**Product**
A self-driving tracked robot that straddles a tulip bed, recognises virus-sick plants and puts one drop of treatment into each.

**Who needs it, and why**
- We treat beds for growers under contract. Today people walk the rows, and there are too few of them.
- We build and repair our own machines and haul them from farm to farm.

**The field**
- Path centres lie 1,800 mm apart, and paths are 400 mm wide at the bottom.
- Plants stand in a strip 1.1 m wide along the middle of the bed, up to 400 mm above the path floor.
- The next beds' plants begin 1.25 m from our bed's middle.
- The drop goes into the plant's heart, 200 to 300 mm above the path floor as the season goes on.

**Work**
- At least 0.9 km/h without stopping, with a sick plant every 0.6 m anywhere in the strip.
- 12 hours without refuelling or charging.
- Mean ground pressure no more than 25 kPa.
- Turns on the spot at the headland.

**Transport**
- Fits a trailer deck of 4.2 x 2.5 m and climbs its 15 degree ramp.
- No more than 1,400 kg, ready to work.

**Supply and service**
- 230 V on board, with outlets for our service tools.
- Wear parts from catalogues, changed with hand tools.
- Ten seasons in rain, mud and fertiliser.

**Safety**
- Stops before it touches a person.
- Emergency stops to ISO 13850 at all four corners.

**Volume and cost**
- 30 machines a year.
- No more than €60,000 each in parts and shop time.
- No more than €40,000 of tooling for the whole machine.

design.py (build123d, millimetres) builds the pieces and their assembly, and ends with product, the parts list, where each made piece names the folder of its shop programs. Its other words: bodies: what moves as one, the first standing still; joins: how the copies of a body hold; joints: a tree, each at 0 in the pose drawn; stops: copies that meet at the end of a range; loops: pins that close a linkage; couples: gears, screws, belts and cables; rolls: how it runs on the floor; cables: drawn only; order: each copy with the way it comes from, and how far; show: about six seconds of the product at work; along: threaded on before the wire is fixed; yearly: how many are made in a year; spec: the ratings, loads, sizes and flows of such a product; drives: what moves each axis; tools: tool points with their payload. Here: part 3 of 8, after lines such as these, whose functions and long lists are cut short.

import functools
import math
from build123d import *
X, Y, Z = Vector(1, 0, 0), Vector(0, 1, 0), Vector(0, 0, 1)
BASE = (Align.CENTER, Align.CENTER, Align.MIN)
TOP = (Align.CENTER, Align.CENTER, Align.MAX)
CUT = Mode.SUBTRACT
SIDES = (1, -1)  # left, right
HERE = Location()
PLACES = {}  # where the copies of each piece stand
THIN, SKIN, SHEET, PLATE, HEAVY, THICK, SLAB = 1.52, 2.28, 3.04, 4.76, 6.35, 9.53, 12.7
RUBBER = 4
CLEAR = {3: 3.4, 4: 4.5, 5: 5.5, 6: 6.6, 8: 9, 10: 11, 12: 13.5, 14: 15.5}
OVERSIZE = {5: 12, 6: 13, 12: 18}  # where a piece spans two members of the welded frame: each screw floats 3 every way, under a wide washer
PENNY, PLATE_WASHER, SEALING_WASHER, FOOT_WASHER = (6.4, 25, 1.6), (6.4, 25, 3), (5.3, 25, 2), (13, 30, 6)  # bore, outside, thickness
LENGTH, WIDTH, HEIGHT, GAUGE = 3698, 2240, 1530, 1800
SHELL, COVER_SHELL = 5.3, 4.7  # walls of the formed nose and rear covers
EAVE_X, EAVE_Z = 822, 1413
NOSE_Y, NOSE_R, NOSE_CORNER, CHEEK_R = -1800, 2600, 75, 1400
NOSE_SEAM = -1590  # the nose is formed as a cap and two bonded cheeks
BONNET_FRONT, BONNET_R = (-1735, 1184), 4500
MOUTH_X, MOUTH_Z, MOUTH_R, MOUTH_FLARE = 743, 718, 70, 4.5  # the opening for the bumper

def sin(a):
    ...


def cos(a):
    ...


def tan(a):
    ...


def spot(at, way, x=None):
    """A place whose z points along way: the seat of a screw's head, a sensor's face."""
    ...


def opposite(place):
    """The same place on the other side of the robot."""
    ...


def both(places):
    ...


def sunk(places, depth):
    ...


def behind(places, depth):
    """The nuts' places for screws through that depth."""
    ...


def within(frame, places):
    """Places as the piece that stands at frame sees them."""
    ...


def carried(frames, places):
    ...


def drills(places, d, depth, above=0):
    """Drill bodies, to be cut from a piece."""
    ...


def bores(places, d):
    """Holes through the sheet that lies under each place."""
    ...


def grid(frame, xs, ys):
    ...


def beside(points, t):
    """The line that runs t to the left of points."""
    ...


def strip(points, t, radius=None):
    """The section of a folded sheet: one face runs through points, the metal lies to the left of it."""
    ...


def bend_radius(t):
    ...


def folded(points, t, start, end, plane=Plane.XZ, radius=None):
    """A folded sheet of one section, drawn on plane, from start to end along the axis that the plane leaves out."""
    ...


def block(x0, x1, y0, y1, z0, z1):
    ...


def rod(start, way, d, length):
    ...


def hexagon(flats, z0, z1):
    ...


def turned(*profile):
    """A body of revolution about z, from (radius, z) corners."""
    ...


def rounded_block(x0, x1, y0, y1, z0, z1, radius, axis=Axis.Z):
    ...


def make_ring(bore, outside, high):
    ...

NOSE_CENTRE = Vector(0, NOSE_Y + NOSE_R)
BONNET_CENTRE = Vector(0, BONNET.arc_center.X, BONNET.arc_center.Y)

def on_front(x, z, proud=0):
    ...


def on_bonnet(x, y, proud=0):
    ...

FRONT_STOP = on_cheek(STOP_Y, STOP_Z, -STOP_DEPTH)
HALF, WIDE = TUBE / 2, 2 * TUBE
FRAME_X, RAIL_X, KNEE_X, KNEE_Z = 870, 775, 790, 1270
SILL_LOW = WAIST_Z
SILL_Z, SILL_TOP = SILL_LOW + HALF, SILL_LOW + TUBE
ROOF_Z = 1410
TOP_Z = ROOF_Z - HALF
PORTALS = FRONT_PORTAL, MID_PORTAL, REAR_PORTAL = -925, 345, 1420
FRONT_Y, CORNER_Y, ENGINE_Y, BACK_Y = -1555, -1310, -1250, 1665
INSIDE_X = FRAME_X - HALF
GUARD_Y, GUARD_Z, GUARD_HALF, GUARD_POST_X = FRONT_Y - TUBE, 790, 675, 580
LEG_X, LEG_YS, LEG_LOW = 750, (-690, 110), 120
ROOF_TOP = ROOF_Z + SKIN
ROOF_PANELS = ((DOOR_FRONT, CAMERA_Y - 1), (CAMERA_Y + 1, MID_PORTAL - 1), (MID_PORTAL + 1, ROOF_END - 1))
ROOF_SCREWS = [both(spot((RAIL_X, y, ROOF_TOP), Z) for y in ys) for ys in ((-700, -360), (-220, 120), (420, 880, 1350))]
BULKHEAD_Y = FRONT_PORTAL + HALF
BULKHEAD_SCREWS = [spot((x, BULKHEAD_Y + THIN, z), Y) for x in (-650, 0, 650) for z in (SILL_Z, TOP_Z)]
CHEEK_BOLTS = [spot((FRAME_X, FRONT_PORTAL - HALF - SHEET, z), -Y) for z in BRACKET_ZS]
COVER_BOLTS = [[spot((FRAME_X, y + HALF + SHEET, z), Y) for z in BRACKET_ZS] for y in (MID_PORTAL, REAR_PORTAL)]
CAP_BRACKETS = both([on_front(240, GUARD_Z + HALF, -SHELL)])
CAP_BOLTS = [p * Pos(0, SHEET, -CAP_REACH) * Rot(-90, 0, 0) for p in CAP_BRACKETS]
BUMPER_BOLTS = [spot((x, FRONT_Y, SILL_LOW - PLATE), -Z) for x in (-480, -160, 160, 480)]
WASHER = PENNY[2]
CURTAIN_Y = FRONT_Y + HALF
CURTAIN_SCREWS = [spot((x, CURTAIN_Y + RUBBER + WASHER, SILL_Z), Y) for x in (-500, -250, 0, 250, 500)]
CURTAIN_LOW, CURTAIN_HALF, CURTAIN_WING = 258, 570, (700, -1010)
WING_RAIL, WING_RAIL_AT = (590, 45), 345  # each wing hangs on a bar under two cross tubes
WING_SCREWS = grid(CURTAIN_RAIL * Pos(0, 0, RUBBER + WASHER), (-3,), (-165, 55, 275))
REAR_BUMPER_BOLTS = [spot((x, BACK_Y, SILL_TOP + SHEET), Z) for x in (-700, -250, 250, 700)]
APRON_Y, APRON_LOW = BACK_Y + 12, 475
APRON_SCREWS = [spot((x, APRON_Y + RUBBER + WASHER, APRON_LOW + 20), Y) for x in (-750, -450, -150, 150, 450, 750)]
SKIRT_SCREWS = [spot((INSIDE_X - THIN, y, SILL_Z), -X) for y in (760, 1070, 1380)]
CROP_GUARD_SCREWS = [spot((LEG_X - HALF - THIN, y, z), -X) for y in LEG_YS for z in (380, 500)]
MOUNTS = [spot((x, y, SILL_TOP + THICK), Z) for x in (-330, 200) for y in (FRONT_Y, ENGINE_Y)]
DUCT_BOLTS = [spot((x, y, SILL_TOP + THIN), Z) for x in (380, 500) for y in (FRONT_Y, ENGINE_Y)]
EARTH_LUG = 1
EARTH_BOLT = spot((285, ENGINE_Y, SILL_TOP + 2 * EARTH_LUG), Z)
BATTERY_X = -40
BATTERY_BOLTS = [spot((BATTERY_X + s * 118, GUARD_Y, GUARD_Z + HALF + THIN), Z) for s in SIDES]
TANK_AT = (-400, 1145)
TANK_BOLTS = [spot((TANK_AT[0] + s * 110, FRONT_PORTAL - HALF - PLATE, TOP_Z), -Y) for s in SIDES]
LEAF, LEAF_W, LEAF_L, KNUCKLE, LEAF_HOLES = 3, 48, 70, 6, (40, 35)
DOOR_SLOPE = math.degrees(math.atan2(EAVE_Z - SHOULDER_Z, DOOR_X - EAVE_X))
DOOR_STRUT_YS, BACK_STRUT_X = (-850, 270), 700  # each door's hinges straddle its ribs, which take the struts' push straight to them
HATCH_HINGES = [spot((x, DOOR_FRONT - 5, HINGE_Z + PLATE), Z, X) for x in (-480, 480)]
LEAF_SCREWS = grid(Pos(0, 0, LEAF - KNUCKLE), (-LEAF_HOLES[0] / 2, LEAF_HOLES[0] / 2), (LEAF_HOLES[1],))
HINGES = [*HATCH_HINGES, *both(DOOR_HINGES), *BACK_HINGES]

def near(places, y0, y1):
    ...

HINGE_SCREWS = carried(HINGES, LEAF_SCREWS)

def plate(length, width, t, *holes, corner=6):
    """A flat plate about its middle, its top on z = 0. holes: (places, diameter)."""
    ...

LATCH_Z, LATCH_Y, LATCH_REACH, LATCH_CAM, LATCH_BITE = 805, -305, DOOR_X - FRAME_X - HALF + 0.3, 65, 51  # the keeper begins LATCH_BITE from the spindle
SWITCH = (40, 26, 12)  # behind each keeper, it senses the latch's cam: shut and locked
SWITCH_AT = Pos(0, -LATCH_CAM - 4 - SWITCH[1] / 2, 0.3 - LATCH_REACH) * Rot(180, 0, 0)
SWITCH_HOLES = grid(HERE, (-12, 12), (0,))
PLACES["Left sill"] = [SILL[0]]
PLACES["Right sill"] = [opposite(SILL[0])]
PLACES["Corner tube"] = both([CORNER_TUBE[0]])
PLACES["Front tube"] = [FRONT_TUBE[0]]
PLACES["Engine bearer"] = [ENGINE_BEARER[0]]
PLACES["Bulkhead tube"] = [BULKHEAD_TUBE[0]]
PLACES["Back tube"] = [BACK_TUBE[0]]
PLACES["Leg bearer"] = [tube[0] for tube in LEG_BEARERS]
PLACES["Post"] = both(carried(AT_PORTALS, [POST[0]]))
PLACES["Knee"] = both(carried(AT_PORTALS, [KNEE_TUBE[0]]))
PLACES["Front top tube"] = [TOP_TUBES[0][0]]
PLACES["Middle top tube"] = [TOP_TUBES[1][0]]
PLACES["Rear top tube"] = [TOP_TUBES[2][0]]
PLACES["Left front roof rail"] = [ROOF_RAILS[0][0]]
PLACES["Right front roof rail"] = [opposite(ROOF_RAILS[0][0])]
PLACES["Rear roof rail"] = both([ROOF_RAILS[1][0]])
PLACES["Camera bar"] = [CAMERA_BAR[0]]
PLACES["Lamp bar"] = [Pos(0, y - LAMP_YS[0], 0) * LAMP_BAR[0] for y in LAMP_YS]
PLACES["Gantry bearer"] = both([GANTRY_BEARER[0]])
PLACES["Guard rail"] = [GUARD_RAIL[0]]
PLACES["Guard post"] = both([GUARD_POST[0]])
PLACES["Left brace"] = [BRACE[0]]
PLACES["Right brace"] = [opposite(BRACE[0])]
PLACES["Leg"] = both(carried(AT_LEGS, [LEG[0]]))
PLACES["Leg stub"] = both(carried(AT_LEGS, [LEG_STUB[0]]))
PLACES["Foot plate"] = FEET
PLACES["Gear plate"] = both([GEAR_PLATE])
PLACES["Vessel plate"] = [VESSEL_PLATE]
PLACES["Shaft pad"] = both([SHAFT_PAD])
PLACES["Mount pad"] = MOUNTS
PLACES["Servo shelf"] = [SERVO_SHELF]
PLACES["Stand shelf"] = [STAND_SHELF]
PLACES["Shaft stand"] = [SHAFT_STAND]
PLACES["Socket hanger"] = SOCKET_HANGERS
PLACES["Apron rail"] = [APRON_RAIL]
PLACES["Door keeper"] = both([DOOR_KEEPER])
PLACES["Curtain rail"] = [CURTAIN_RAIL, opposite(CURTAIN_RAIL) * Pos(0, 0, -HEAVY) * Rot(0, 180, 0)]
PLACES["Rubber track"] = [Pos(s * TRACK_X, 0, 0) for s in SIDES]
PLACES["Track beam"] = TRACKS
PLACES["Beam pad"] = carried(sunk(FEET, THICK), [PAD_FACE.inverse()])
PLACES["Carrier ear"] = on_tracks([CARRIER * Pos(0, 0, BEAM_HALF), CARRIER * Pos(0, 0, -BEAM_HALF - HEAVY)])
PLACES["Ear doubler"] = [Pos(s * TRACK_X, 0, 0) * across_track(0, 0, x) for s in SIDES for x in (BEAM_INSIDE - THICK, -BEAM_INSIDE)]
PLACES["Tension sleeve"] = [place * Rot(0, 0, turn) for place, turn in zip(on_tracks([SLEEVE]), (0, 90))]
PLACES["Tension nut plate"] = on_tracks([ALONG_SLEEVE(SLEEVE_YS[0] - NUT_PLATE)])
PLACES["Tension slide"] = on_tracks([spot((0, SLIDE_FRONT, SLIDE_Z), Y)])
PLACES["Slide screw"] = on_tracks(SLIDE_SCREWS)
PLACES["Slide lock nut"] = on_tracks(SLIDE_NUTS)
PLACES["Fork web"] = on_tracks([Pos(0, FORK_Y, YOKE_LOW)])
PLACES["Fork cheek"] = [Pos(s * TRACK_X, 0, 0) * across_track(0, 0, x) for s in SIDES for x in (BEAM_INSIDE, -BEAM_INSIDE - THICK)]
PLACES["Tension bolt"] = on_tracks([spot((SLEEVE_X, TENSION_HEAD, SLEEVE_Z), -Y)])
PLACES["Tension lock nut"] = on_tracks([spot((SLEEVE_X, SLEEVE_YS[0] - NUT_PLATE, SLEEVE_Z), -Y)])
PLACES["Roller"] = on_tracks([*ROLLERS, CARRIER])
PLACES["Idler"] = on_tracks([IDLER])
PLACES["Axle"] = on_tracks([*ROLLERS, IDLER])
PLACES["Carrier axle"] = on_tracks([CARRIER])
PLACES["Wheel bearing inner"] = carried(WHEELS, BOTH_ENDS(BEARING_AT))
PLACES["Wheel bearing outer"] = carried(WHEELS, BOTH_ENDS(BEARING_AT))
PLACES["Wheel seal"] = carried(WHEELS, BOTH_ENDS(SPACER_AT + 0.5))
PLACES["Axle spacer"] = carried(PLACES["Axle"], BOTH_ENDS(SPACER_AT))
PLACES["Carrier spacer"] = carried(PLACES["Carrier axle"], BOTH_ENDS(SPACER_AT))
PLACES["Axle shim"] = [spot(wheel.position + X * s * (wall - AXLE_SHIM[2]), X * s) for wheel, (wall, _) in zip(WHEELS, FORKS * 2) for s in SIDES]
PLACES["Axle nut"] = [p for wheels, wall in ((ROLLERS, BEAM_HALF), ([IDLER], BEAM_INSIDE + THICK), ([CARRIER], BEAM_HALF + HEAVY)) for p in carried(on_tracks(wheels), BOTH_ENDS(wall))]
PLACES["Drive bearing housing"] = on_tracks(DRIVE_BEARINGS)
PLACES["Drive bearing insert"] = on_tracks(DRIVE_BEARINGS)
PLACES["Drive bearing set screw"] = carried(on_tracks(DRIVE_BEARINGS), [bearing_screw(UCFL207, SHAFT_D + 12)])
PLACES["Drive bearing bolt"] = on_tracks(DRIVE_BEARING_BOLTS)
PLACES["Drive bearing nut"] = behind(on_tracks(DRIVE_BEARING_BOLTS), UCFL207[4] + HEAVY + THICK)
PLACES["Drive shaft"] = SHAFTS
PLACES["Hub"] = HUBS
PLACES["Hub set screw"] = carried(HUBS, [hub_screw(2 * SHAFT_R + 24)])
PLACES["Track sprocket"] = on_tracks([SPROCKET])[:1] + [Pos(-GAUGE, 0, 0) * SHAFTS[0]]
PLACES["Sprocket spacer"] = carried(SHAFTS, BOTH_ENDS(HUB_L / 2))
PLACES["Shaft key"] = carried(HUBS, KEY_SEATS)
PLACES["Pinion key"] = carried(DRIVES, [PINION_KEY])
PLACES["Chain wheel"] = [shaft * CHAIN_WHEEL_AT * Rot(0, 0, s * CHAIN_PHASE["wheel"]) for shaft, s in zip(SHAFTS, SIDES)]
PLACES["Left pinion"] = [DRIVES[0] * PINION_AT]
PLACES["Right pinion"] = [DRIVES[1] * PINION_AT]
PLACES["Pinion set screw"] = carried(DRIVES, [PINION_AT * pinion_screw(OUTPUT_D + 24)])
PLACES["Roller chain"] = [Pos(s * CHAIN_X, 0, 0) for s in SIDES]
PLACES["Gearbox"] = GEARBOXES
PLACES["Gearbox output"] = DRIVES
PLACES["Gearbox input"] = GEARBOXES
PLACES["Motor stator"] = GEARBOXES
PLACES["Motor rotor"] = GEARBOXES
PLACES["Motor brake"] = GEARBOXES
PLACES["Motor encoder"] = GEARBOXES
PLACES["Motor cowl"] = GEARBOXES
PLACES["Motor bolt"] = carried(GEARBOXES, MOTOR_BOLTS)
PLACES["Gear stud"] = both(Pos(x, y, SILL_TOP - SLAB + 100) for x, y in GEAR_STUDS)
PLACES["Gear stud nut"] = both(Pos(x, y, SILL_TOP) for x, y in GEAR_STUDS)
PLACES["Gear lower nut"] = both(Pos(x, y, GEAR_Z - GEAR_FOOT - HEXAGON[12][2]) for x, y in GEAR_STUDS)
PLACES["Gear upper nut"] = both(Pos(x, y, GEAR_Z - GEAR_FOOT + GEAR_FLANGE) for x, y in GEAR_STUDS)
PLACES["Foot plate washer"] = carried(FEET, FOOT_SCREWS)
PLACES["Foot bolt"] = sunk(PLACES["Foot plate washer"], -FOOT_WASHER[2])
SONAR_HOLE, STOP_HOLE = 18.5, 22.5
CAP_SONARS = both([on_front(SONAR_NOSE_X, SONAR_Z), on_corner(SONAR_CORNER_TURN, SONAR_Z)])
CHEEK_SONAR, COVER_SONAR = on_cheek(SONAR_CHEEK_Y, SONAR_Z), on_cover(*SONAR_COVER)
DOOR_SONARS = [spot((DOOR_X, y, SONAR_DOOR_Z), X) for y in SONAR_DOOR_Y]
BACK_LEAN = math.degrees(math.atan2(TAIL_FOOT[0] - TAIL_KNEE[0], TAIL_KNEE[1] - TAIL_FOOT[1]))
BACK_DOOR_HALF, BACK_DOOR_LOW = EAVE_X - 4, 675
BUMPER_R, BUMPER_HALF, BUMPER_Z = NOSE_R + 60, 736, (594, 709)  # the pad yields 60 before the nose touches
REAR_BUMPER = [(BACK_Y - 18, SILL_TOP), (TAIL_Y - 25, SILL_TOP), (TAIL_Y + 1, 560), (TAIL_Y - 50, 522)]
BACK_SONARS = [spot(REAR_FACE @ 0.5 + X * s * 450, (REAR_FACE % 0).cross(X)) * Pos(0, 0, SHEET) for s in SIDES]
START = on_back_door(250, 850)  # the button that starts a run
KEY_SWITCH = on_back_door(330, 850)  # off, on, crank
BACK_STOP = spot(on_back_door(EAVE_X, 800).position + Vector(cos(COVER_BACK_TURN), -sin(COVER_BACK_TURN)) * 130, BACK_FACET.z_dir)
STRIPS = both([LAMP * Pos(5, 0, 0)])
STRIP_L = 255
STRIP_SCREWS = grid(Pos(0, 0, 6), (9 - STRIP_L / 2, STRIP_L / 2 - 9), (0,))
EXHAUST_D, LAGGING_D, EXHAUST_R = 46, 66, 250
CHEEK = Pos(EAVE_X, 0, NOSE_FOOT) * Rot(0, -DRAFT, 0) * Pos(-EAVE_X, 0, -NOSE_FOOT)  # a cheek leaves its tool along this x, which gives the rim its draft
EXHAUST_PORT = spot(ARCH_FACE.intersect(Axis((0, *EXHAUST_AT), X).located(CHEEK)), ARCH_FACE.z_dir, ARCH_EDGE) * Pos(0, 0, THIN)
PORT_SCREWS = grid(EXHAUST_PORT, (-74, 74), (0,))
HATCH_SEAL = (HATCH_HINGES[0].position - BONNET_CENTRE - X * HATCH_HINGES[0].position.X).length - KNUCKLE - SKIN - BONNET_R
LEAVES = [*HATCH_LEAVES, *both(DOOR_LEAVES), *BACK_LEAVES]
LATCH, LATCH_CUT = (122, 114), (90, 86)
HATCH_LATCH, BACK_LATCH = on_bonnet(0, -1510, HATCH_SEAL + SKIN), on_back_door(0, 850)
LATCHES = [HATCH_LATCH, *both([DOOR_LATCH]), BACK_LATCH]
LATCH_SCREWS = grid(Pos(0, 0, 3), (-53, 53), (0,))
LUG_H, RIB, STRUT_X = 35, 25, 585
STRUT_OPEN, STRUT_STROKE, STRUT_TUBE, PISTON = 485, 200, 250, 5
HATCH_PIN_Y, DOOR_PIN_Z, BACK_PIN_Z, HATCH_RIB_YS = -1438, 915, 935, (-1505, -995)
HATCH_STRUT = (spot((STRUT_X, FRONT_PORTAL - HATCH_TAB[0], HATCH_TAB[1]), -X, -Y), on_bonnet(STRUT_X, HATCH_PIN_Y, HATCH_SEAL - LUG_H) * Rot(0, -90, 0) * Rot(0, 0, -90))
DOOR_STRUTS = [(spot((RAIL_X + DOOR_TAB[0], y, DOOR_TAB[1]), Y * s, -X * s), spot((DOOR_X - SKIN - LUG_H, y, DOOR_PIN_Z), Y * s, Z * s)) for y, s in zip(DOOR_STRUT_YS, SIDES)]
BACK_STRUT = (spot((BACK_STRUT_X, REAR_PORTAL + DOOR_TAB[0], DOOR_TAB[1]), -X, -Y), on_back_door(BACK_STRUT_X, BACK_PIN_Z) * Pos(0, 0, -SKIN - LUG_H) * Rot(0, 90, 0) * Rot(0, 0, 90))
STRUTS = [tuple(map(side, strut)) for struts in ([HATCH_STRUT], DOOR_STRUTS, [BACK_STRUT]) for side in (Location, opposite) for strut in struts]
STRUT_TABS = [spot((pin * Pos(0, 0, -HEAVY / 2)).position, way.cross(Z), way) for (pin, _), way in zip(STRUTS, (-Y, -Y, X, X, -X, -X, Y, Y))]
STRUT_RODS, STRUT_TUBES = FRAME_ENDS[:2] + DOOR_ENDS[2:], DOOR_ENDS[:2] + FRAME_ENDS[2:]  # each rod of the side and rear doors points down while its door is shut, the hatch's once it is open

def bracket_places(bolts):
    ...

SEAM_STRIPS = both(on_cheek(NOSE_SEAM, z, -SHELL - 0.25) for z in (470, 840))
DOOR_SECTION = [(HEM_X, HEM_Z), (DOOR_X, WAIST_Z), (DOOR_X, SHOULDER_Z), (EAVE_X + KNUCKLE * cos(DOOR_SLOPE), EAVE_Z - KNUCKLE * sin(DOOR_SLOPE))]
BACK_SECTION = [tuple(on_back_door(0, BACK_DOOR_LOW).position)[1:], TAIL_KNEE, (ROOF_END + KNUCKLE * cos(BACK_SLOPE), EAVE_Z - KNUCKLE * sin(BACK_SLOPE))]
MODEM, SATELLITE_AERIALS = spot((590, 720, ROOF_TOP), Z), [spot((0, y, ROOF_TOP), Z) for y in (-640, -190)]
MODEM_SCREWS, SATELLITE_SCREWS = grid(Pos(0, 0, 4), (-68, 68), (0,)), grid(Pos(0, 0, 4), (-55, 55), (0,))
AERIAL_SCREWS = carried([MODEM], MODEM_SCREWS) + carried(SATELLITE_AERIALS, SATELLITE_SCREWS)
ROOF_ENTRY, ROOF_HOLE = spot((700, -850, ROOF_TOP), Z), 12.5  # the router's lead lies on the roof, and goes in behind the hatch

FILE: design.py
def make_roof(k):
    front, rear = ROOF_PANELS[k]
    with BuildPart() as roof:
        add(rounded_block(1 - EAVE_X, EAVE_X - 1, front, rear, ROOF_Z, ROOF_TOP, 3))
        for places, d in ((ROOF_SCREWS[k] + HINGE_SCREWS, OVERSIZE[5]), (AERIAL_SCREWS, CLEAR[4]), ([ROOF_ENTRY, *SATELLITE_AERIALS], ROOF_HOLE)):
            add(bores(near(places, front, rear), d), mode=CUT)
    return roof.part


ROOF_SEALS = [Pos(0, (a[1] + b[0]) / 2, ROOF_TOP) for a, b in zip(ROOF_PANELS, ROOF_PANELS[1:])]
EAVE_SEAL_T, EAVE_SEAL_L, EAVE_LIP, EAVE_SQUEEZE = 2, 1215, 22, 0.4  # under the slot at each side door's hinges


def make_roof_seal():
    """Its stem stands in the gap between two sheets, and its wings are bonded on both."""
    wing, stem = 15, (ROOF_PANELS[1][0] - ROOF_PANELS[0][1]) / 2
    with BuildPart() as seal:
        with BuildSketch(Plane.YZ):
            Polygon((-stem, -2), (stem, -2), (stem, 0), (wing, 0), (wing, 1), (0, 2.5), (-wing, 1), (-wing, 0), (-stem, 0), align=None)
        extrude(amount=EAVE_X - 1, both=True)
    return seal.part


def make_eave_seal():
    """Bonded under the roof's edge; the shut door presses its lip down."""
    fold = ((EAVE_Z - ROOF_Z) * cos(DOOR_SLOPE) - SKIN + EAVE_SQUEEZE) / sin(DOOR_SLOPE)
    return folded([(fold + EAVE_LIP * cos(DOOR_SLOPE), -EAVE_LIP * sin(DOOR_SLOPE)), (fold, 0), (-17, 0)], EAVE_SEAL_T, -EAVE_SEAL_L / 2, EAVE_SEAL_L / 2, radius=1)


def make_leaf(free):
    knuckle = LEAF_L / 3
    with BuildPart() as leaf:
        add(rounded_block(-LEAF_L / 2, LEAF_L / 2, KNUCKLE + 1, LEAF_W, -KNUCKLE, LEAF - KNUCKLE, 4))
        for x0, x1 in ([(0.2 - knuckle / 2, knuckle / 2 - 0.2)] if free else [(-LEAF_L / 2, -knuckle / 2), (knuckle / 2, LEAF_L / 2)]):
            add([rod((x0, 0, 0), X, 2 * KNUCKLE, x1 - x0), block(x0, x1, 0, 3 * KNUCKLE, -KNUCKLE, LEAF - KNUCKLE)])
        add(rod((-LEAF_L / 2, 0, 0), X, 6.1 if free else 6, LEAF_L), mode=CUT if free else Mode.ADD)
        add(bores(LEAF_SCREWS, CLEAR[5]), mode=CUT)
    return leaf.part


def make_hinge_packer():
    return plate(LEAF_L, 40, PLATE, (grid(HERE, (-LEAF_HOLES[0] / 2, LEAF_HOLES[0] / 2), (LEAF_HOLES[1] - 28,)), CLEAR[5]), corner=4)


def make_latch_dish():
    wide, high = (v / 2 - 0.3 for v in LATCH_CUT)
    stop = LATCH_REACH - PLATE - 0.4
    with BuildPart() as dish:
        add([rounded_block(-LATCH[0] / 2, LATCH[0] / 2, -LATCH[1] / 2, LATCH[1] / 2, 0, 3, 14), rounded_block(-wide, wide, -high, high, -18, 0, 8)])
        add([rod((0, 0, -18), -Z, 20, LATCH_REACH - 18.2), block(-8, 8, -LATCH_CAM + 3, 0, -stop, 8 - stop)])  # barrel, and the nose that meets the keeper
        add([rounded_block(2 - wide, wide - 2, 2 - high, high - 2, -16, 3, 6), rod((0, 0, 0), -Z, 10.1, LATCH_REACH), *bores(LATCH_SCREWS, CLEAR[4])], mode=CUT)
    return dish.part


def make_latch_handle():
    with BuildPart() as handle:
        add([rod((0, 0, -15.8), Z, 26, 14), rounded_block(-36, 36, -8, 8, -8, 2, 5), rod((0, 0, -15), -Z, 10, LATCH_REACH - 14)])
        with BuildSketch(Plane.XZ.offset(-10)):  # the cam, whose ramps draw the door shut
            with Locations((0, -LATCH_REACH)):
                Polygon((-12, -4), (12, -4), (12, -2.5), (5, 0), (-5, 0), (-12, -2.5), align=None)
        extrude(amount=LATCH_CAM + 10)
    return handle.part


def make_hatch_keeper():
    """Bonded under the cap's rim, drawn in the latch's place."""
    seat = [Plane(HATCH_LATCH).to_local_coords(on_bonnet(0, y, -SHELL - 0.05).position) for y in (NOSE_SEAM - 4, NOSE_SEAM - 60)]
    level = PLATE - LATCH_REACH + 0.3
    with BuildPart() as keeper:
        add(folded([(seat[0].Y, seat[0].Z), (seat[1].Y, seat[1].Z), (seat[1].Y, level - PLATE), (-LATCH_BITE, level - PLATE)], PLATE, -45, 45, Plane.YZ))
        add(bores(carried([SWITCH_AT], SWITCH_HOLES), 4), mode=CUT)
    return keeper.part


def make_back_keeper():
    top = (BACK_LATCH * Pos(0, -LATCH_BITE, 0.3 - LATCH_REACH)).position
    y = BACK_Y - HALF - PLATE
    with BuildPart() as keeper:
        add(folded([(top.Y, top.Z), (y, top.Z - (y - top.Y) / tan(BACK_LEAN)), (y, SILL_LOW + 10)], PLATE, -60, 60, Plane.YZ))
        add(bores(carried([BACK_LATCH * SWITCH_AT], SWITCH_HOLES), 4), mode=CUT)
    return keeper.part


def make_door_switch():
    length, width, height = SWITCH
    with BuildPart() as switch:
        add(rounded_block(-length / 2, length / 2, -width / 2, width / 2, 0, height, 2))
        add(bores(sunk(SWITCH_HOLES, -height), CLEAR[4]), mode=CUT)
    return switch.part


def door_rib(web, pin, outward):
    """It stands on edge inside a door, stitch-welded, and takes a strut's pin"""
    pin, outward = Vector(pin), Vector(outward).normalized()
    with BuildPart() as rib:
        with BuildSketch():
            add(web)
            SlotCenterPoint(pin + outward * 8, pin, 28)
            fillet([v for v in vertices() if 15 < (Vector(v) - pin).length < 20], 5)
        extrude(amount=THICK)
        with Locations(pin):
            Hole(3)
    return rib.part


def short_of(points, start, end):
    """A line with both its ends cut back."""
    line = [Vector(p) for p in points]
    return [line[0] + (line[1] - line[0]).normalized() * start, *line[1:-1], line[-1] + (line[-2] - line[-1]).normalized() * end]


def make_hatch_rib():
    """Drawn as (y, z)."""
    centre, radius = Vector(BONNET_CENTRE.Y, BONNET_CENTRE.Z), BONNET_R + HATCH_SEAL - 0.05
    pin = Vector(HATCH_STRUT[1].position.Y, HATCH_STRUT[1].position.Z)
    with BuildSketch() as web:
        with Locations(centre):
            Circle(radius)
            Circle(radius - RIB, mode=CUT)
        with Locations((HATCH_RIB_YS[0], pin.Y)):
            Rectangle(HATCH_RIB_YS[1] - HATCH_RIB_YS[0], 400, align=(Align.MIN, Align.CENTER), mode=Mode.INTERSECT)
    return door_rib(web.sketch, pin, pin - centre)


def make_side_door_rib():
    """Drawn as (x, z)."""
    pin = DOOR_STRUTS[0][1].position
    return door_rib(strip(beside(short_of(DOOR_SECTION[1:], 30, 20), SKIN + 0.05), RIB, 8), (pin.X, pin.Z), X)


def make_back_door_rib():
    """Drawn as (y, z)."""
    pin = BACK_STRUT[1].position
    return door_rib(strip(beside(short_of(BACK_SECTION, 40, 30), SKIN + 0.05), RIB, 8), (pin.Y, pin.Z), (cos(BACK_LEAN), sin(BACK_LEAN)))


def rib_places(x):
    return [spot((start, 0, 0), X, Y) for start in (x, -x - THICK)]


DOOR_RIBS = [spot((0, y + THICK * (s < 0), 0), -Y) for y, s in zip(DOOR_STRUT_YS, SIDES)]
DOOR_RIBS += [Pos(0, sum(DOOR_STRUT_YS), 0) * Rot(0, 0, 180) * place for place in DOOR_RIBS[::-1]]


def strut_eye():
    with BuildPart() as eye:
        add([rod((-5, 0, 0), X, 17, 10), rod((0, 0, 0), Z, 8, 32)])
        add(rod((-5, 0, 0), X, 8.1, 10), mode=CUT)
    return eye.part


def make_strut_tube():
    with BuildPart() as tube:
        add([strut_eye(), rod((0, 0, 30), Z, 18, STRUT_TUBE - 30)])
        add([rod((0, 0, STRUT_TUBE - 10), -Z, 15, STRUT_STROKE + PISTON), rod((0, 0, STRUT_TUBE), -Z, 8.1, 20)], mode=CUT)
    return tube.part


def make_strut_rod():
    with BuildPart() as piston:
        end = STRUT_OPEN - STRUT_TUBE + 10
        add([strut_eye(), rod((0, 0, 30), Z, 8, end - 30), rod((0, 0, end), Z, 14.9, PISTON)])
    return piston.part


def make_shoulder_screw():
    with BuildPart() as screw:
        add(turned((0, -9), (3, -9), (3, 0), (4, 0), (4, 12), (6.5, 12), (6.5, 17.5), (0, 17.5)))
        add(hexagon(4, 14, 17.5), mode=CUT)
    return screw.part


BUMPER_PAD = 100  # the band's face is a pressure-sensitive pad, which stops the drives at a touch and yields further than the run-on of 42
BAND_R = BUMPER_R - BUMPER_PAD


def bumper_arc(radius, t):
    end = Plane(on_front(BUMPER_HALF, 0))
    with BuildPart() as band:
        with Locations(NOSE_CENTRE + Z * BUMPER_Z[0]):
            Cylinder(radius, BUMPER_Z[1] - BUMPER_Z[0], align=BASE)
            Hole(radius - t)
        add(block(0, BUMPER_HALF + 40, NOSE_Y - 100, NOSE_SEAM, 0, HEIGHT), mode=Mode.INTERSECT)
        with BuildSketch(end):
            Polygon((0, BUMPER_Z[0] - 10), (0, BUMPER_Z[1]), (-120, BUMPER_Z[1]), (-120, BUMPER_Z[1] + 10), (200, BUMPER_Z[1] + 10), (200, BUMPER_Z[0] - 10), align=None)
            fillet(vertices().sort_by_distance((0, BUMPER_Z[1]))[0], MOUTH_R)
        extrude(amount=100, both=True, mode=CUT)
        mirror(about=Plane.YZ)
    return band.part


def make_bumper_band():
    return bumper_arc(BAND_R, SHEET)


def make_bumper_pad():
    with BuildPart() as pad:
        add(bumper_arc(BUMPER_R, BUMPER_PAD))
        fillet(pad.faces().sort_by(SortBy.AREA)[-1].edges(), 6)
    return pad.part


def crescent(half, rear, z, t):
    with BuildPart() as shelf:
        with BuildSketch(Plane.XY.offset(z)):
            with Locations(NOSE_CENTRE):
                Circle(BAND_R - SHEET)
            with Locations((0, rear)):
                Rectangle(2 * half, 500, align=(Align.CENTER, Align.MAX), mode=Mode.INTERSECT)
        extrude(amount=t)
    return shelf.part


def make_bumper_shelf():
    with BuildPart() as shelf:
        add(crescent(BUMPER_HALF - 25, FRONT_Y + 18, SILL_LOW - PLATE, PLATE))
        add(bores(BUMPER_BOLTS, 8), mode=CUT)
    return shelf.part


def make_bumper_ledge():
    return crescent(BUMPER_HALF - 80, -1648, BUMPER_Z[1] - 12, SHEET)


def make_rear_bumper():
    with BuildPart() as bumper:
        add(folded(REAR_BUMPER, SHEET, -BACK_DOOR_HALF, BACK_DOOR_HALF, Plane.YZ))
        add([*bores(REAR_BUMPER_BOLTS, 8), *bores(BACK_SONARS, SONAR_HOLE)], mode=CUT)
    return bumper.part


def make_front_curtain():
    with BuildPart() as curtain:
        add(folded([(-CURTAIN_WING[0], CURTAIN_WING[1]), (-CURTAIN_HALF, CURTAIN_Y), (CURTAIN_HALF, CURTAIN_Y), CURTAIN_WING], RUBBER, CURTAIN_LOW, SILL_TOP - 8, Plane.XY, 40))
        add([block(s * (CURTAIN_HALF - 45), s * WIDTH, NOSE_Y, 0, SILL_LOW - 8, HEIGHT) for s in SIDES], mode=CUT)
        add(bores(CURTAIN_SCREWS + both(WING_SCREWS), CLEAR[6]), mode=CUT)
    return curtain.part


REAR_CURTAIN = spot((0, APRON_Y + RUBBER, APRON_LOW - 65), Y)


def make_rear_curtain():
    return plate(1560, 210, RUBBER, (within(REAR_CURTAIN, APRON_SCREWS), CLEAR[6]))


SKIRT_X, SKIRT_YS, SKIRT_ZS, SKIRT_LAP = EAVE_X - 8, (700, 1440), (80, 480), 40  # rubber, so that it folds away on a ramp
SKIRT = spot((SKIRT_X - THIN - RUBBER, sum(SKIRT_YS) / 2, sum(SKIRT_ZS) / 2), -X, Y)
SKIRT_BOLTS = [spot((SKIRT.position.X - WASHER, SKIRT.position.Y + y, SKIRT_ZS[1] - SKIRT_LAP / 2), -X) for y in (-330, -110, 110, 330)]


def make_skirt_hanger():
    """Behind the rear cover"""
    with BuildPart() as hanger:
        add(folded([(SKIRT_X, SKIRT_ZS[1] - SKIRT_LAP), (SKIRT_X, SKIRT_ZS[1] + 10), (INSIDE_X, SILL_LOW - 40), (INSIDE_X, SILL_TOP - 8)], THIN, *SKIRT_YS))
        add(bores(SKIRT_SCREWS + SKIRT_BOLTS, CLEAR[6]), mode=CUT)
    return hanger.part


def make_skirt():
    return plate(SKIRT_YS[1] - SKIRT_YS[0], SKIRT_ZS[1] - SKIRT_ZS[0], RUBBER, (within(SKIRT, SKIRT_BOLTS), CLEAR[6]))


CROP_GUARD_YS = (CURTAIN_WING[1] + 10, 540)


def make_crop_guard():
    """It begins at the curtain's wing, and parts the crop from the open chain."""
    x, (front, rear), under_rail = LEG_X - HALF, CROP_GUARD_YS, SILL_LOW - WING_RAIL[1] - 10
    with BuildPart() as guard:
        add(folded([(x - 30, 205), (x - 55, 235), (x, 340), (x, SILL_LOW - 10)], THIN, front, rear))
        with BuildSketch(Plane.YZ):
            Polygon((rear + 1, 360), (rear + 1, SILL_LOW), (rear - 210, SILL_LOW), align=None)
            Polygon((front - 1, under_rail), (front + 110, under_rail), (front + 165, SILL_LOW), (front - 1, SILL_LOW), align=None)
        extrude(amount=WIDTH, mode=CUT)
        add(bores(CROP_GUARD_SCREWS, OVERSIZE[6]), mode=CUT)
    return guard.part


def make_sonar():
    return turned((0, -55), (5, -55), (5, -42), (9, -42), (9, 0), (15, 0), (15, 2), (13, 3), (0, 3))


def make_stop_button():
    return turned((0, -52), (10.5, -52), (11, -50), (11, 0), (15, 0), (15, 12), (20, 18), (20, 36), (16, 41), (0, 42))


def make_start_button():
    return turned((0, -52), (10.5, -52), (11, -50), (11, 0), (15, 0), (15, 8), (14, 11), (11, 11), (11, 10), (0, 10))


def make_key_switch():
    with BuildPart() as switch:
        add([make_start_button(), rounded_block(-1.5, 1.5, -11, 11, 9, 36, 5, Axis.X)])
    return switch.part

def make_light_strip():
    with BuildPart() as lamp:
        with BuildSketch():
            SlotOverall(STRIP_L, 30)
        extrude(amount=6)
        with BuildSketch(Plane.XY.offset(6)):
            SlotOverall(STRIP_L - 36, 22)
        extrude(amount=6)
        with Locations((0, 0, 12)), GridLocations(17, 1, 12, 1):
            Cylinder(5, 2, align=BASE)
        add(bores(STRIP_SCREWS, CLEAR[4]), mode=CUT)
    return lamp.part


def make_modem():
    with BuildPart() as modem:
        add([rounded_block(-78, 78, -25, 25, 0, 4, 6), rounded_block(-58, 58, -50, 50, 0, 66, 8)])
        add(bores(MODEM_SCREWS, CLEAR[4]), mode=CUT)
    return modem.part


def make_modem_aerial():
    top = HEIGHT - ROOF_TOP
    return turned((0, 66), (28, 66), (24, 78), (9, 84), (7, top - 3), (4, top), (0, top))


def make_satellite_aerial():
    with BuildPart() as aerial:
        add([rounded_block(-65, 65, -20, 20, 0, 4, 8), turned((0, 0), (46, 0), (44, 14), (30, 22), (0, 24))])
        add(bores(SATELLITE_SCREWS, CLEAR[4]), mode=CUT)
    return aerial.part


def inside_panel(places, room=0):
    """The nuts' places behind a formed wall; in the nose's round corners they bear on their edges."""
    wall = lambda p: COVER_SHELL if p.position.Y > 0 else SHELL + 1.1 * (p in CAP_SONARS[1::2])
    return [behind([p], wall(p) + room)[0] for p in places]


FORMED_SONARS = [*CAP_SONARS, *both([CHEEK_SONAR, COVER_SONAR])]
STOPS = both([FRONT_STOP, BACK_STOP])
STRUT_NAME = "gas spring with eyes 8/18, stroke 200, length 485, filled to {} N"

PLACES["Nose cap"] = [HERE]
PLACES["Left cheek"] = [CHEEK]
PLACES["Right cheek"] = [opposite(CHEEK)]
PLACES["Left rear cover"] = [HERE]
PLACES["Right rear cover"] = [HERE]
PLACES["Seam strip"] = SEAM_STRIPS
PLACES["Cap bracket"] = CAP_BRACKETS
PLACES["Cheek bracket"] = bracket_places(CHEEK_BOLTS)
PLACES["Front cover bracket"] = bracket_places(COVER_BOLTS[0])
PLACES["Rear cover bracket"] = bracket_places(COVER_BOLTS[1])
PLACES["Nose bolt"] = CAP_BOLTS + both(CHEEK_BOLTS)
PLACES["Cover bolt"] = both(COVER_BOLTS[0] + COVER_BOLTS[1])
PLACES["Hatch"] = [HERE]
PLACES["Hatch seal"] = [HERE]
PLACES["Hatch foam"] = [HERE]
PLACES["Left door"] = [HERE]
PLACES["Right door"] = [HERE]
PLACES["Back door"] = [HERE]
PLACES["Front roof"] = [HERE]
PLACES["Middle roof"] = [HERE]
PLACES["Rear roof"] = [HERE]
PLACES["Roof washer"] = sum(ROOF_SCREWS, [])
PLACES["Roof screw"] = sunk(PLACES["Roof washer"], -SEALING_WASHER[2])
PLACES["Roof grommet"] = [ROOF_ENTRY]
PLACES["Roof seal"] = ROOF_SEALS
PLACES["Eave seal"] = [Pos(s * EAVE_X, (FRONT_PORTAL + MID_PORTAL) / 2, ROOF_Z) * Rot(0, 0, 90 - 90 * s) for s in SIDES]
PLACES["Hinge fixed leaf"] = HINGES
PLACES["Hinge free leaf"] = LEAVES
PLACES["Hinge packer"] = [p * Pos(0, 28, -KNUCKLE) for p in HATCH_HINGES]
PLACES["Hinge screw"] = HINGE_SCREWS
PLACES["Leaf screw"] = carried(LEAVES, LEAF_SCREWS)
PLACES["Leaf nut"] = behind(PLACES["Leaf screw"], LEAF + SKIN + 0.15)[:4] + behind(PLACES["Leaf screw"], LEAF + SKIN)[4:]
PLACES["Latch dish"] = LATCHES
PLACES["Latch handle"] = LATCHES
PLACES["Latch screw"] = carried(LATCHES, LATCH_SCREWS)
PLACES["Latch nut"] = behind(PLACES["Latch screw"], 3 + SKIN)
PLACES["Hatch keeper"] = [HATCH_LATCH]
PLACES["Back keeper"] = [HERE]
PLACES["Door switch"] = carried(LATCHES, [SWITCH_AT])
PLACES["Door switch screw"] = sunk(carried(PLACES["Door switch"], SWITCH_HOLES), -SWITCH[2])
PLACES["Hatch strut tab"] = STRUT_TABS[:2]
PLACES["Door strut tab"] = STRUT_TABS[2:]
PLACES["Hatch rib"] = rib_places(STRUT_X)
PLACES["Door rib"] = DOOR_RIBS
PLACES["Back door rib"] = rib_places(BACK_STRUT_X)
PLACES["Hatch strut tube"] = STRUT_TUBES[:2]
PLACES["Hatch strut rod"] = STRUT_RODS[:2]
PLACES["Door strut tube"] = STRUT_TUBES[2:]
PLACES["Door strut rod"] = STRUT_RODS[2:]
PLACES["Strut pin"] = [pin for strut in STRUTS for pin in strut]
PLACES["Bumper band"] = [HERE]
PLACES["Bumper shelf"] = [HERE]
PLACES["Bumper ledge"] = [HERE]
PLACES["Bumper pad"] = [HERE]
PLACES["Bumper bolt"] = BUMPER_BOLTS
PLACES["Rear bumper"] = [HERE]
PLACES["Rear bumper bolt"] = REAR_BUMPER_BOLTS
PLACES["Front curtain"] = [HERE]
PLACES["Rear curtain"] = [REAR_CURTAIN]
PLACES["Curtain screw"] = CURTAIN_SCREWS + APRON_SCREWS + both(WING_SCREWS)
PLACES["Curtain washer"] = sunk(PLACES["Curtain screw"], WASHER)
PLACES["Skirt hanger"] = [HERE, Pos(0, sum(SKIRT_YS), 0) * Rot(0, 0, 180)]
PLACES["Left skirt"] = [SKIRT]
PLACES["Right skirt"] = [opposite(SKIRT)]
PLACES["Skirt screw"] = both(SKIRT_BOLTS)
PLACES["Skirt washer"] = sunk(both(SKIRT_BOLTS), WASHER)
PLACES["Skirt nut"] = behind(both(SKIRT_BOLTS), WASHER + RUBBER + THIN)
PLACES["Left crop guard"] = [HERE]
PLACES["Right crop guard"] = [HERE]
PLACES["Guard washer"] = both(CROP_GUARD_SCREWS)
PLACES["Guard screw"] = both(SKIRT_SCREWS) + sunk(PLACES["Guard washer"], -PLATE_WASHER[2])
PLACES["Ultrasonic sensor"] = FORMED_SONARS + both(DOOR_SONARS) + BACK_SONARS
PLACES["Sensor nut"] = inside_panel(FORMED_SONARS, 0.05) + behind(both(DOOR_SONARS), SKIN) + behind(BACK_SONARS, SHEET)
PLACES["Stop button"] = STOPS
PLACES["Stop button nut"] = inside_panel(STOPS)
PLACES["Start button"] = [START]
PLACES["Key switch"] = [KEY_SWITCH]
PLACES["Start button nut"] = behind([START, KEY_SWITCH], SKIN)
PLACES["Light strip"] = STRIPS
PLACES["Light screw"] = carried(STRIPS, STRIP_SCREWS)
PLACES["Light nut"] = behind(PLACES["Light screw"], 6 + SHELL)
PLACES["Modem"] = [MODEM]
PLACES["Modem aerial"] = [MODEM]
PLACES["Satellite aerial"] = SATELLITE_AERIALS
PLACES["Aerial screw"] = AERIAL_SCREWS
PLACES["Aerial nut"] = behind(AERIAL_SCREWS, 4 + SKIN)


# ================================================================ Front bay: generator, tank, battery, liquid
MOUNT_D, MOUNT_H, MOUNT_STUD = 40, 30, 23
CRANK_Y, CRANK_Z = (FRONT_Y + ENGINE_Y) / 2, 890
SKID_Z, SKID_T = SILL_TOP + THICK + MOUNT_H, 8
ENGINE_X, PIPE_Z, PIPE_D = (-400, -90), 735, 34
PIPE_FLANGE = 6
PIPE_BOLTS = [spot((ENGINE_X[1] + PIPE_FLANGE, CRANK_Y + s * 28, PIPE_Z), X) for s in SIDES]
GENERATOR_NAME = "petrol generator, V-twin with flanged alternator, 230 V 8 kVA with breaker, electric start, charging coil 12 V 16 A and a fuel solenoid that opens under current"


def make_rubber_mount():
    return turned((0, -MOUNT_STUD), (4, -MOUNT_STUD), (4, 0), (MOUNT_D / 2, 0), (MOUNT_D / 2, MOUNT_H), (4, MOUNT_H), (4, MOUNT_H + MOUNT_STUD), (0, MOUNT_H + MOUNT_STUD))


def make_engine():
    x0, x1 = ENGINE_X
    crank = Pos(0, CRANK_Y, CRANK_Z)
    with BuildPart() as engine:
        add(rounded_block(x0 + 60, x1, CRANK_Y - 120, CRANK_Y + 120, SKID_Z, CRANK_Z + 90, 25, Axis.X))  # crankcase
        add(turned((0, 0), (140, 0), (165, 25), (165, 75), (0, 75)).moved(spot((x0, CRANK_Y, CRANK_Z), X)))  # fan housing
        add([(crank * Rot(a, 0, 0)) * rounded_block(x0 + 90, x1 - 40, -55, 55, 0, 165, 15) for a in (-45, 45)])  # cylinders
        add(rounded_block(x0 + 40, x1 - 20, CRANK_Y - 95, CRANK_Y + 105, CRANK_Z + 165, CRANK_Z + 240, 22, None))  # air cleaner
        add(block(x0 + 120, x1 - 90, CRANK_Y - 25, CRANK_Y + 25, CRANK_Z, CRANK_Z + 170))
        add(rounded_block(MOUNTS[0].position.X - 25, MOUNTS[0].position.X + 45, FRONT_Y - 20, ENGINE_Y + 20, SKID_Z, SKID_Z + SKID_T, 10))
        add(drills(sunk(MOUNTS[:2], -MOUNT_H - SKID_T), CLEAR[8], SKID_T), mode=CUT)
        add([rod((x1, CRANK_Y, PIPE_Z), -X, PIPE_D - 4, 15), *drills(sunk(PIPE_BOLTS, PIPE_FLANGE), 6, 12)], mode=CUT)  # exhaust port
    return engine.part


def make_valve_covers():
    with BuildPart() as covers:
        add([Pos(0, CRANK_Y, CRANK_Z) * Rot(a, 0, 0) * rounded_block(ENGINE_X[0] + 105, ENGINE_X[1] - 55, -42, 42, 165, 187, 12) for a in (-45, 45)])
    return covers.part


def make_alternator():
    start, foot = ENGINE_X[1], MOUNTS[2].position.X
    with BuildPart() as alternator:
        add(turned((0, 0), (115, 0), (115, 60), (105, 70), (105, 270), (114, 270), (114, 320), (105, 320), (105, 385), (85, 405), (0, 405)).moved(spot((start, CRANK_Y, CRANK_Z), X)))
        with BuildSketch(Plane((start + 405, CRANK_Y, CRANK_Z), x_dir=Y, z_dir=X)):  # vents
            with GridLocations(1, 15, 1, 9):
                Rectangle(160, 6)
            Circle(75, mode=Mode.INTERSECT)
        extrude(amount=-4, mode=CUT)
        add(block(foot + 30, foot + 90, CRANK_Y - 35, CRANK_Y + 35, CRANK_Z, CRANK_Z + 125))  # terminal box
        add([block(foot - 18, foot + 18, CRANK_Y + s * 55, CRANK_Y + s * 80, SKID_Z, CRANK_Z - 60) for s in SIDES])
        add([rounded_block(foot - 25, foot + 25, y, CRANK_Y + s * 45, SKID_Z, SKID_Z + SKID_T, 6) for s, y in ((-1, FRONT_Y - 20), (1, ENGINE_Y + 20))])
        add(drills(sunk(MOUNTS[2:], -MOUNT_H - SKID_T), CLEAR[8], SKID_T), mode=CUT)
    return alternator.part


DUCT_TOP, DUCT_X, SILENCER_X, OUTLET_X = 772, (345, 690), (470, 715), 684
OUTLET, OUTLET_LEAN = Vector(OUTLET_X, CRANK_Y + 40, SILL_TOP + 10), 25  # the silencer's outlet leans toward the wheel arch
OUTLET_WAY = Vector(*tuple(EXHAUST_PORT.position - OUTLET)[:2]).normalized() * sin(OUTLET_LEAN) - Z * cos(OUTLET_LEAN)
EXHAUST_BEND = OUTLET + OUTLET_WAY * 175
EXHAUST_WAY = (EXHAUST_PORT.position - EXHAUST_BEND).normalized()
SILENCER_BOLTS = [spot((x, CRANK_Y, DUCT_TOP), Z) for x in (540, 630)]


def make_heat_duct():
    a, b = FRONT_Y + HALF + 4, ENGINE_Y - HALF - 4
    with BuildPart() as duct:
        add(folded([(FRONT_Y - 20, SILL_TOP), (a, SILL_TOP), (a, DUCT_TOP - THIN), (b, DUCT_TOP - THIN), (b, SILL_TOP), (ENGINE_Y + 20, SILL_TOP)], THIN, *DUCT_X, Plane.YZ))
        add(block(DUCT_X[0] + 185, WIDTH, NOSE_Y, 0, 0, SILL_TOP + 8), mode=CUT)
        add([*bores(DUCT_BOLTS, OVERSIZE[6]), *bores(SILENCER_BOLTS, CLEAR[6])], mode=CUT)
    return duct.part


def make_silencer():
    low, high = SILL_TOP + 10, DUCT_TOP - 14
    with BuildPart() as silencer:
        add(rounded_block(*SILENCER_X, CRANK_Y - 90, CRANK_Y + 90, low, high, 22, None))
        add(rounded_block(SILENCER_X[0] - 5, SILENCER_X[1] + 5, CRANK_Y - 95, CRANK_Y + 95, 712, 715, 26))  # seam
        add([rod(p.position - Z * THIN, -Z, 20, 15) for p in SILENCER_BOLTS])
        add([rod((ENGINE_X[1], CRANK_Y, PIPE_Z), X, PIPE_D, SILENCER_X[0] - ENGINE_X[1] + 25), rod(OUTLET - OUTLET_WAY * 25, OUTLET_WAY, EXHAUST_D - 1, 75)])
        add(rounded_block(ENGINE_X[1], ENGINE_X[1] + PIPE_FLANGE, CRANK_Y - 38, CRANK_Y + 38, PIPE_Z - 20, PIPE_Z + 20, 15, Axis.X))
        add([rod((ENGINE_X[1] + 40 + 10 * k, CRANK_Y, PIPE_Z), X, PIPE_D + 10, 5) for k in range(10)])  # the bellows lets the engine shake
        guard = SILENCER_X[1] + 22  # wire guard
        add([block(guard, guard + 3, CRANK_Y + y - 1.5, CRANK_Y + y + 1.5, low, 715) for y in range(-75, 76, 25)])
        add([block(guard, guard + 3, CRANK_Y - 76, CRANK_Y + 76, z, z + 3) for z in (low, 692, 712)])
        add([block(SILENCER_X[1], guard + 1, CRANK_Y + s * 48.5, CRANK_Y + s * 51.5, 712, 715) for s in SIDES])
        add([*drills(sunk(SILENCER_BOLTS, THIN), 6, 12), *drills(PIPE_BOLTS, CLEAR[6], PIPE_FLANGE)], mode=CUT)
    return silencer.part


def exhaust_run(bore, outside, start, beyond):
    """A tube from start along the outlet, through one wide bend, to so far beyond the cheek."""
    first = OUTLET + OUTLET_WAY * start
    with BuildPart() as tube:
        with BuildLine():
            FilletPolyline(first, EXHAUST_BEND, EXHAUST_PORT.position + EXHAUST_WAY * beyond, radius=EXHAUST_R)
        with BuildSketch(Plane(first, z_dir=OUTLET_WAY)):
            Circle(outside / 2)
            Circle(bore / 2, mode=CUT)
        sweep()
    return tube.part


def make_exhaust_hose():
    return exhaust_run(EXHAUST_D - 1, EXHAUST_D, 14, 150)


def make_exhaust_sleeve():
    """It lags the hose from end to end, and its bright skin radiates little to curtain and cheek."""
    end = spot(EXHAUST_PORT.position + EXHAUST_WAY * 140, -EXHAUST_WAY)
    with BuildPart() as sleeve:
        add(exhaust_run(EXHAUST_D, LAGGING_D, 32, 140))
        add([make_ring(LAGGING_D - 4, LAGGING_D + 3, width).moved(end * Pos(0, 0, back)) for back, width in ((4, 16), *((back, 4) for back in range(28, 100, 9)))])  # its clip and pleats
    return sleeve.part


def make_exhaust_plate():
    """It carries the hose's end in the middle of the cheek's hole: the plastic stays 20 from the lagging, and under 75 C."""
    return plate(176, 152, THIN, ([HERE], LAGGING_D + 6), (within(EXHAUST_PORT, PORT_SCREWS), CLEAR[5]), corner=66)


BATTERY = (181, 76, 167)
BATTERY_AT = spot((BATTERY_X, GUARD_Y - 25, GUARD_Z + HALF + THIN), Z)


def make_battery():
    length, width, height = BATTERY
    with BuildPart() as battery:
        add(rounded_block(-length / 2, length / 2, -width / 2, width / 2, 0, height, 4, Axis.X))
        with Locations((0, -24, height)), GridLocations(150, 1, 2, 1):
            Cylinder(7, 12, align=BASE)
    return battery.part


BATTERY_POLES = [BATTERY_AT * Pos(-75 * s, -24, BATTERY[2]) for s in SIDES]  # plus, minus


def make_battery_fuse():
    with BuildPart() as holder:
        add(rounded_block(-14, 40, -13, 13, 0, 24, 4))
        add(rod((0, 0, 0), Z, 14, 12), mode=CUT)
    return holder.part


def make_earth_lug():
    with BuildPart() as lug:
        add([rod((0, 0, 0), Z, 12, EARTH_LUG), block(0, 14, -3, 3, 0, EARTH_LUG), rod((12, 0, 3), X, 6, 10)])
        Hole(3.2)
    return lug.part


EARTH_LUGS = [EARTH_BOLT * Pos(0, 0, -EARTH_LUG * (2 - k)) * Rot(0, 0, 180 * k) for k in range(2)]


def make_battery_tray():
    half = BATTERY[1] / 2 + THIN + 0.5
    with BuildPart() as tray:
        add(folded([(-half, 25), (-half, -THIN), (half, -THIN), (half, 25)], THIN, -132, 132, Plane.YZ))
        add([block(s * 95, s * 140, -60, 60, 30, -5) - block(-140, 140, 5 - half, half - 5, -5, 30) for s in SIDES], mode=CUT)
        add(bores(within(BATTERY_AT, BATTERY_BOLTS), CLEAR[6]), mode=CUT)
    return tray.part


BATTERY_BAR_Z = BATTERY[2] - 25


def make_battery_bar():
    x, top, low = BATTERY[0] / 2 + bend_radius(SKIN), BATTERY[2], BATTERY_BAR_Z - SKIN
    with BuildPart() as bar:
        add(folded([(-132, low), (-x, low), (-x, top), (x, top), (x, low), (132, low)], SKIN, 12, 38))
        add(bores(within(BATTERY_AT, sunk(BATTERY_BOLTS, -BATTERY_BAR_Z)), CLEAR[6]), mode=CUT)
    return bar.part


TANK_D, TANK_L = 280, 600  # 36 litres, of which 31 are filled, for 15 hours of work
NECK_D, NECK_WALL, NECK_L, NECK_UP, NECK_TILT = 57, 2, 95, 85, 45
TANK = spot((TANK_AT[0], -1195, TANK_AT[1]), Y, -X)  # z along the tank, y up
TANK_OUTLET = Pos(0, -122, 0) * Rot(180, 0, 0)
NECK = TANK * Pos(0, NECK_UP, -SKIN) * Rot(180, 0, 0)
NECK_MOUTH = Rot(NECK_TILT, 0, 0) * Pos(0, 0, NECK_L)

# The cap is sealed, and the tank breathes through a valve in its crown; a hose leads the vapour out under the right cheek.
# 31 litres stand in the middle of the neck's hole, 50 under its lip, with 4.8 litres of air above. The valve's dip tube keeps 1.9 of them however full the neck is: the fuel swells by 0.5.
TANK_VENT, VENT_SOCKET, VENT_DIP, VENT_BARB = spot((0, TANK_D / 2, 110), Y), (20, 28, 15), 55, (30, 18)  # socket: thread, outside, height; barb: length, height
VENT_SEAT = TANK * TANK_VENT * Pos(0, 0, VENT_SOCKET[2])


def make_tank_shell():
    with BuildPart() as shell:
        Cylinder(TANK_D / 2, TANK_L, align=BASE)
        Hole(TANK_D / 2 - THIN)
        add(bores([TANK_VENT], VENT_SOCKET[0]), mode=CUT)
    return shell.part


def make_tank_vent():
    (d, _, socket), (barb, height) = VENT_SOCKET, VENT_BARB
    with BuildPart() as valve:
        add([hexagon(24, 0, 9), rod((0, 0, 9), Z, 18, height), rod((0, 0, height), X, 8, barb), rod((0, 0, 0), -Z, d, socket - 2), rod((0, 0, 0), -Z, 16, socket + VENT_DIP)])
        add([rod((0, 0, height + 4), -Z, 12, height + 4 + socket + VENT_DIP), rod((0, 0, height), X, 5, barb)], mode=CUT)
    return valve.part


def make_tank_end(front):
    with BuildPart() as end:
        Cylinder(TANK_D / 2, SKIN, align=TOP)
        if front:
            with Locations((0, NECK_UP)):
                Hole(NECK_D / 2 - 3)
            with Locations(TANK_OUTLET.position):
                Hole(5.1)
    return end.part


def make_tank_neck():
    with BuildPart() as neck:
        with Locations(NECK_MOUTH):
            Cylinder(NECK_D / 2, 2 * NECK_L, align=TOP)
            Cylinder(NECK_D / 2 - NECK_WALL, 2 * NECK_L, align=TOP, mode=CUT)
        split(bisect_by=Plane.XY)
    return neck.part


def make_tank_cap():
    return turned((NECK_D / 2, -20), (38, -20), (38, 12), (34, 16), (0, 16), (0, 0), (NECK_D / 2, 0))


def make_fuel_tap():
    with BuildPart() as tap:
        add([turned((0, -1), (5, -1), (5, SKIN), (9, SKIN), (9, 22), (4, 22), (4, 34), (0, 34)), block(-2, 2, 0, 26, 8, 18)])
    return tap.part


TANK_CRADLE = spot((TANK_AT[0], FRONT_PORTAL - HALF - PLATE, TANK_AT[1]), -Y)


def make_tank_cradle():
    half, top = TANK_D / 2 + 16, ROOF_Z - 8 - TANK_AT[1]
    with BuildPart() as cradle:
        with BuildSketch():
            Circle(half)
            Polygon((-half, 0), (half, 0), (half - 20, top), (20 - half, top), align=None)
        extrude(amount=-PLATE)
        Hole(TANK_D / 2 + 0.15)
        add(bores(within(TANK_CRADLE, TANK_BOLTS), CLEAR[6]), mode=CUT)
    return cradle.part


WAY_X, WAY_Z, WAY_D = 715, 1000, 80  # the cables' way through bulkhead and cabinets
GROMMET_LIP = 3
# Outside air comes into the crop tunnel under both curtains (0.9 m2), and the fan blows it from the detection bay in under the hatch: 8 kW warm 1400 m3/h by 17 K.
# The bay's floor shuts it off from the tunnel, so the warm air leaves only outside the curtain's wings, ahead of the tracks (0.4 m2, 1 m/s).
BAY_FAN, BAY_FAN_SIZE, BAY_FAN_D, LOUVRE = spot((430, BULKHEAD_Y + THIN, 1160), Y), (280, 80), 250, 12
BAY_FAN_HOLES = grid(HERE, (-120, 120), (-120, 120))
BAY_LOUVRE = behind([BAY_FAN], THIN)[0]
FOAM_TOP = 1205


def upright_sheet(half_outline, y, t, way):
    with BuildPart() as sheet:
        with BuildSketch(Plane.XZ.offset(-y)):
            Polygon(*half_outline, *[(-x, z) for x, z in half_outline[::-1]], align=None)
            for at, d in (((WAY_X, WAY_Z), way), ((-WAY_X, WAY_Z), way), (TANK_AT, TANK_D + 12)):
                with Locations(at):
                    Circle(d / 2, mode=CUT)
        extrude(amount=t, dir=Y)
    return sheet.part


def make_bulkhead():
    side, rail = INSIDE_X - 4, RAIL_X - HALF - 4
    with BuildPart() as wall:
        add(upright_sheet([(side, SILL_LOW + 5), (side, KNEE_Z), (rail, TOP_Z - HALF - 5), (rail, ROOF_Z - 5)], BULKHEAD_Y, THIN, WAY_D))
        add([*bores(BULKHEAD_SCREWS, OVERSIZE[6]), *bores([BAY_FAN], BAY_FAN_D), *bores(carried([BAY_FAN], BAY_FAN_HOLES), CLEAR[5])], mode=CUT)
    return wall.part


def make_bulkhead_foam():
    half = BAY_FAN_SIZE[0] / 2 + 4
    with BuildPart() as foam:
        add(upright_sheet([(INSIDE_X - 8, SILL_TOP + 5), (INSIDE_X - 8, FOAM_TOP)], BULKHEAD_Y - 10, 10, WAY_D + 12))
        add(block(-half, half, -half, half, -20, 0).moved(BAY_FAN), mode=CUT)
    return foam.part


FLOOR_GAP, FLOOR_LIP, FLOOR_LIP_HALF, FLOOR_HALF = 4, 25, 520, 710  # the gap round it drains the bay
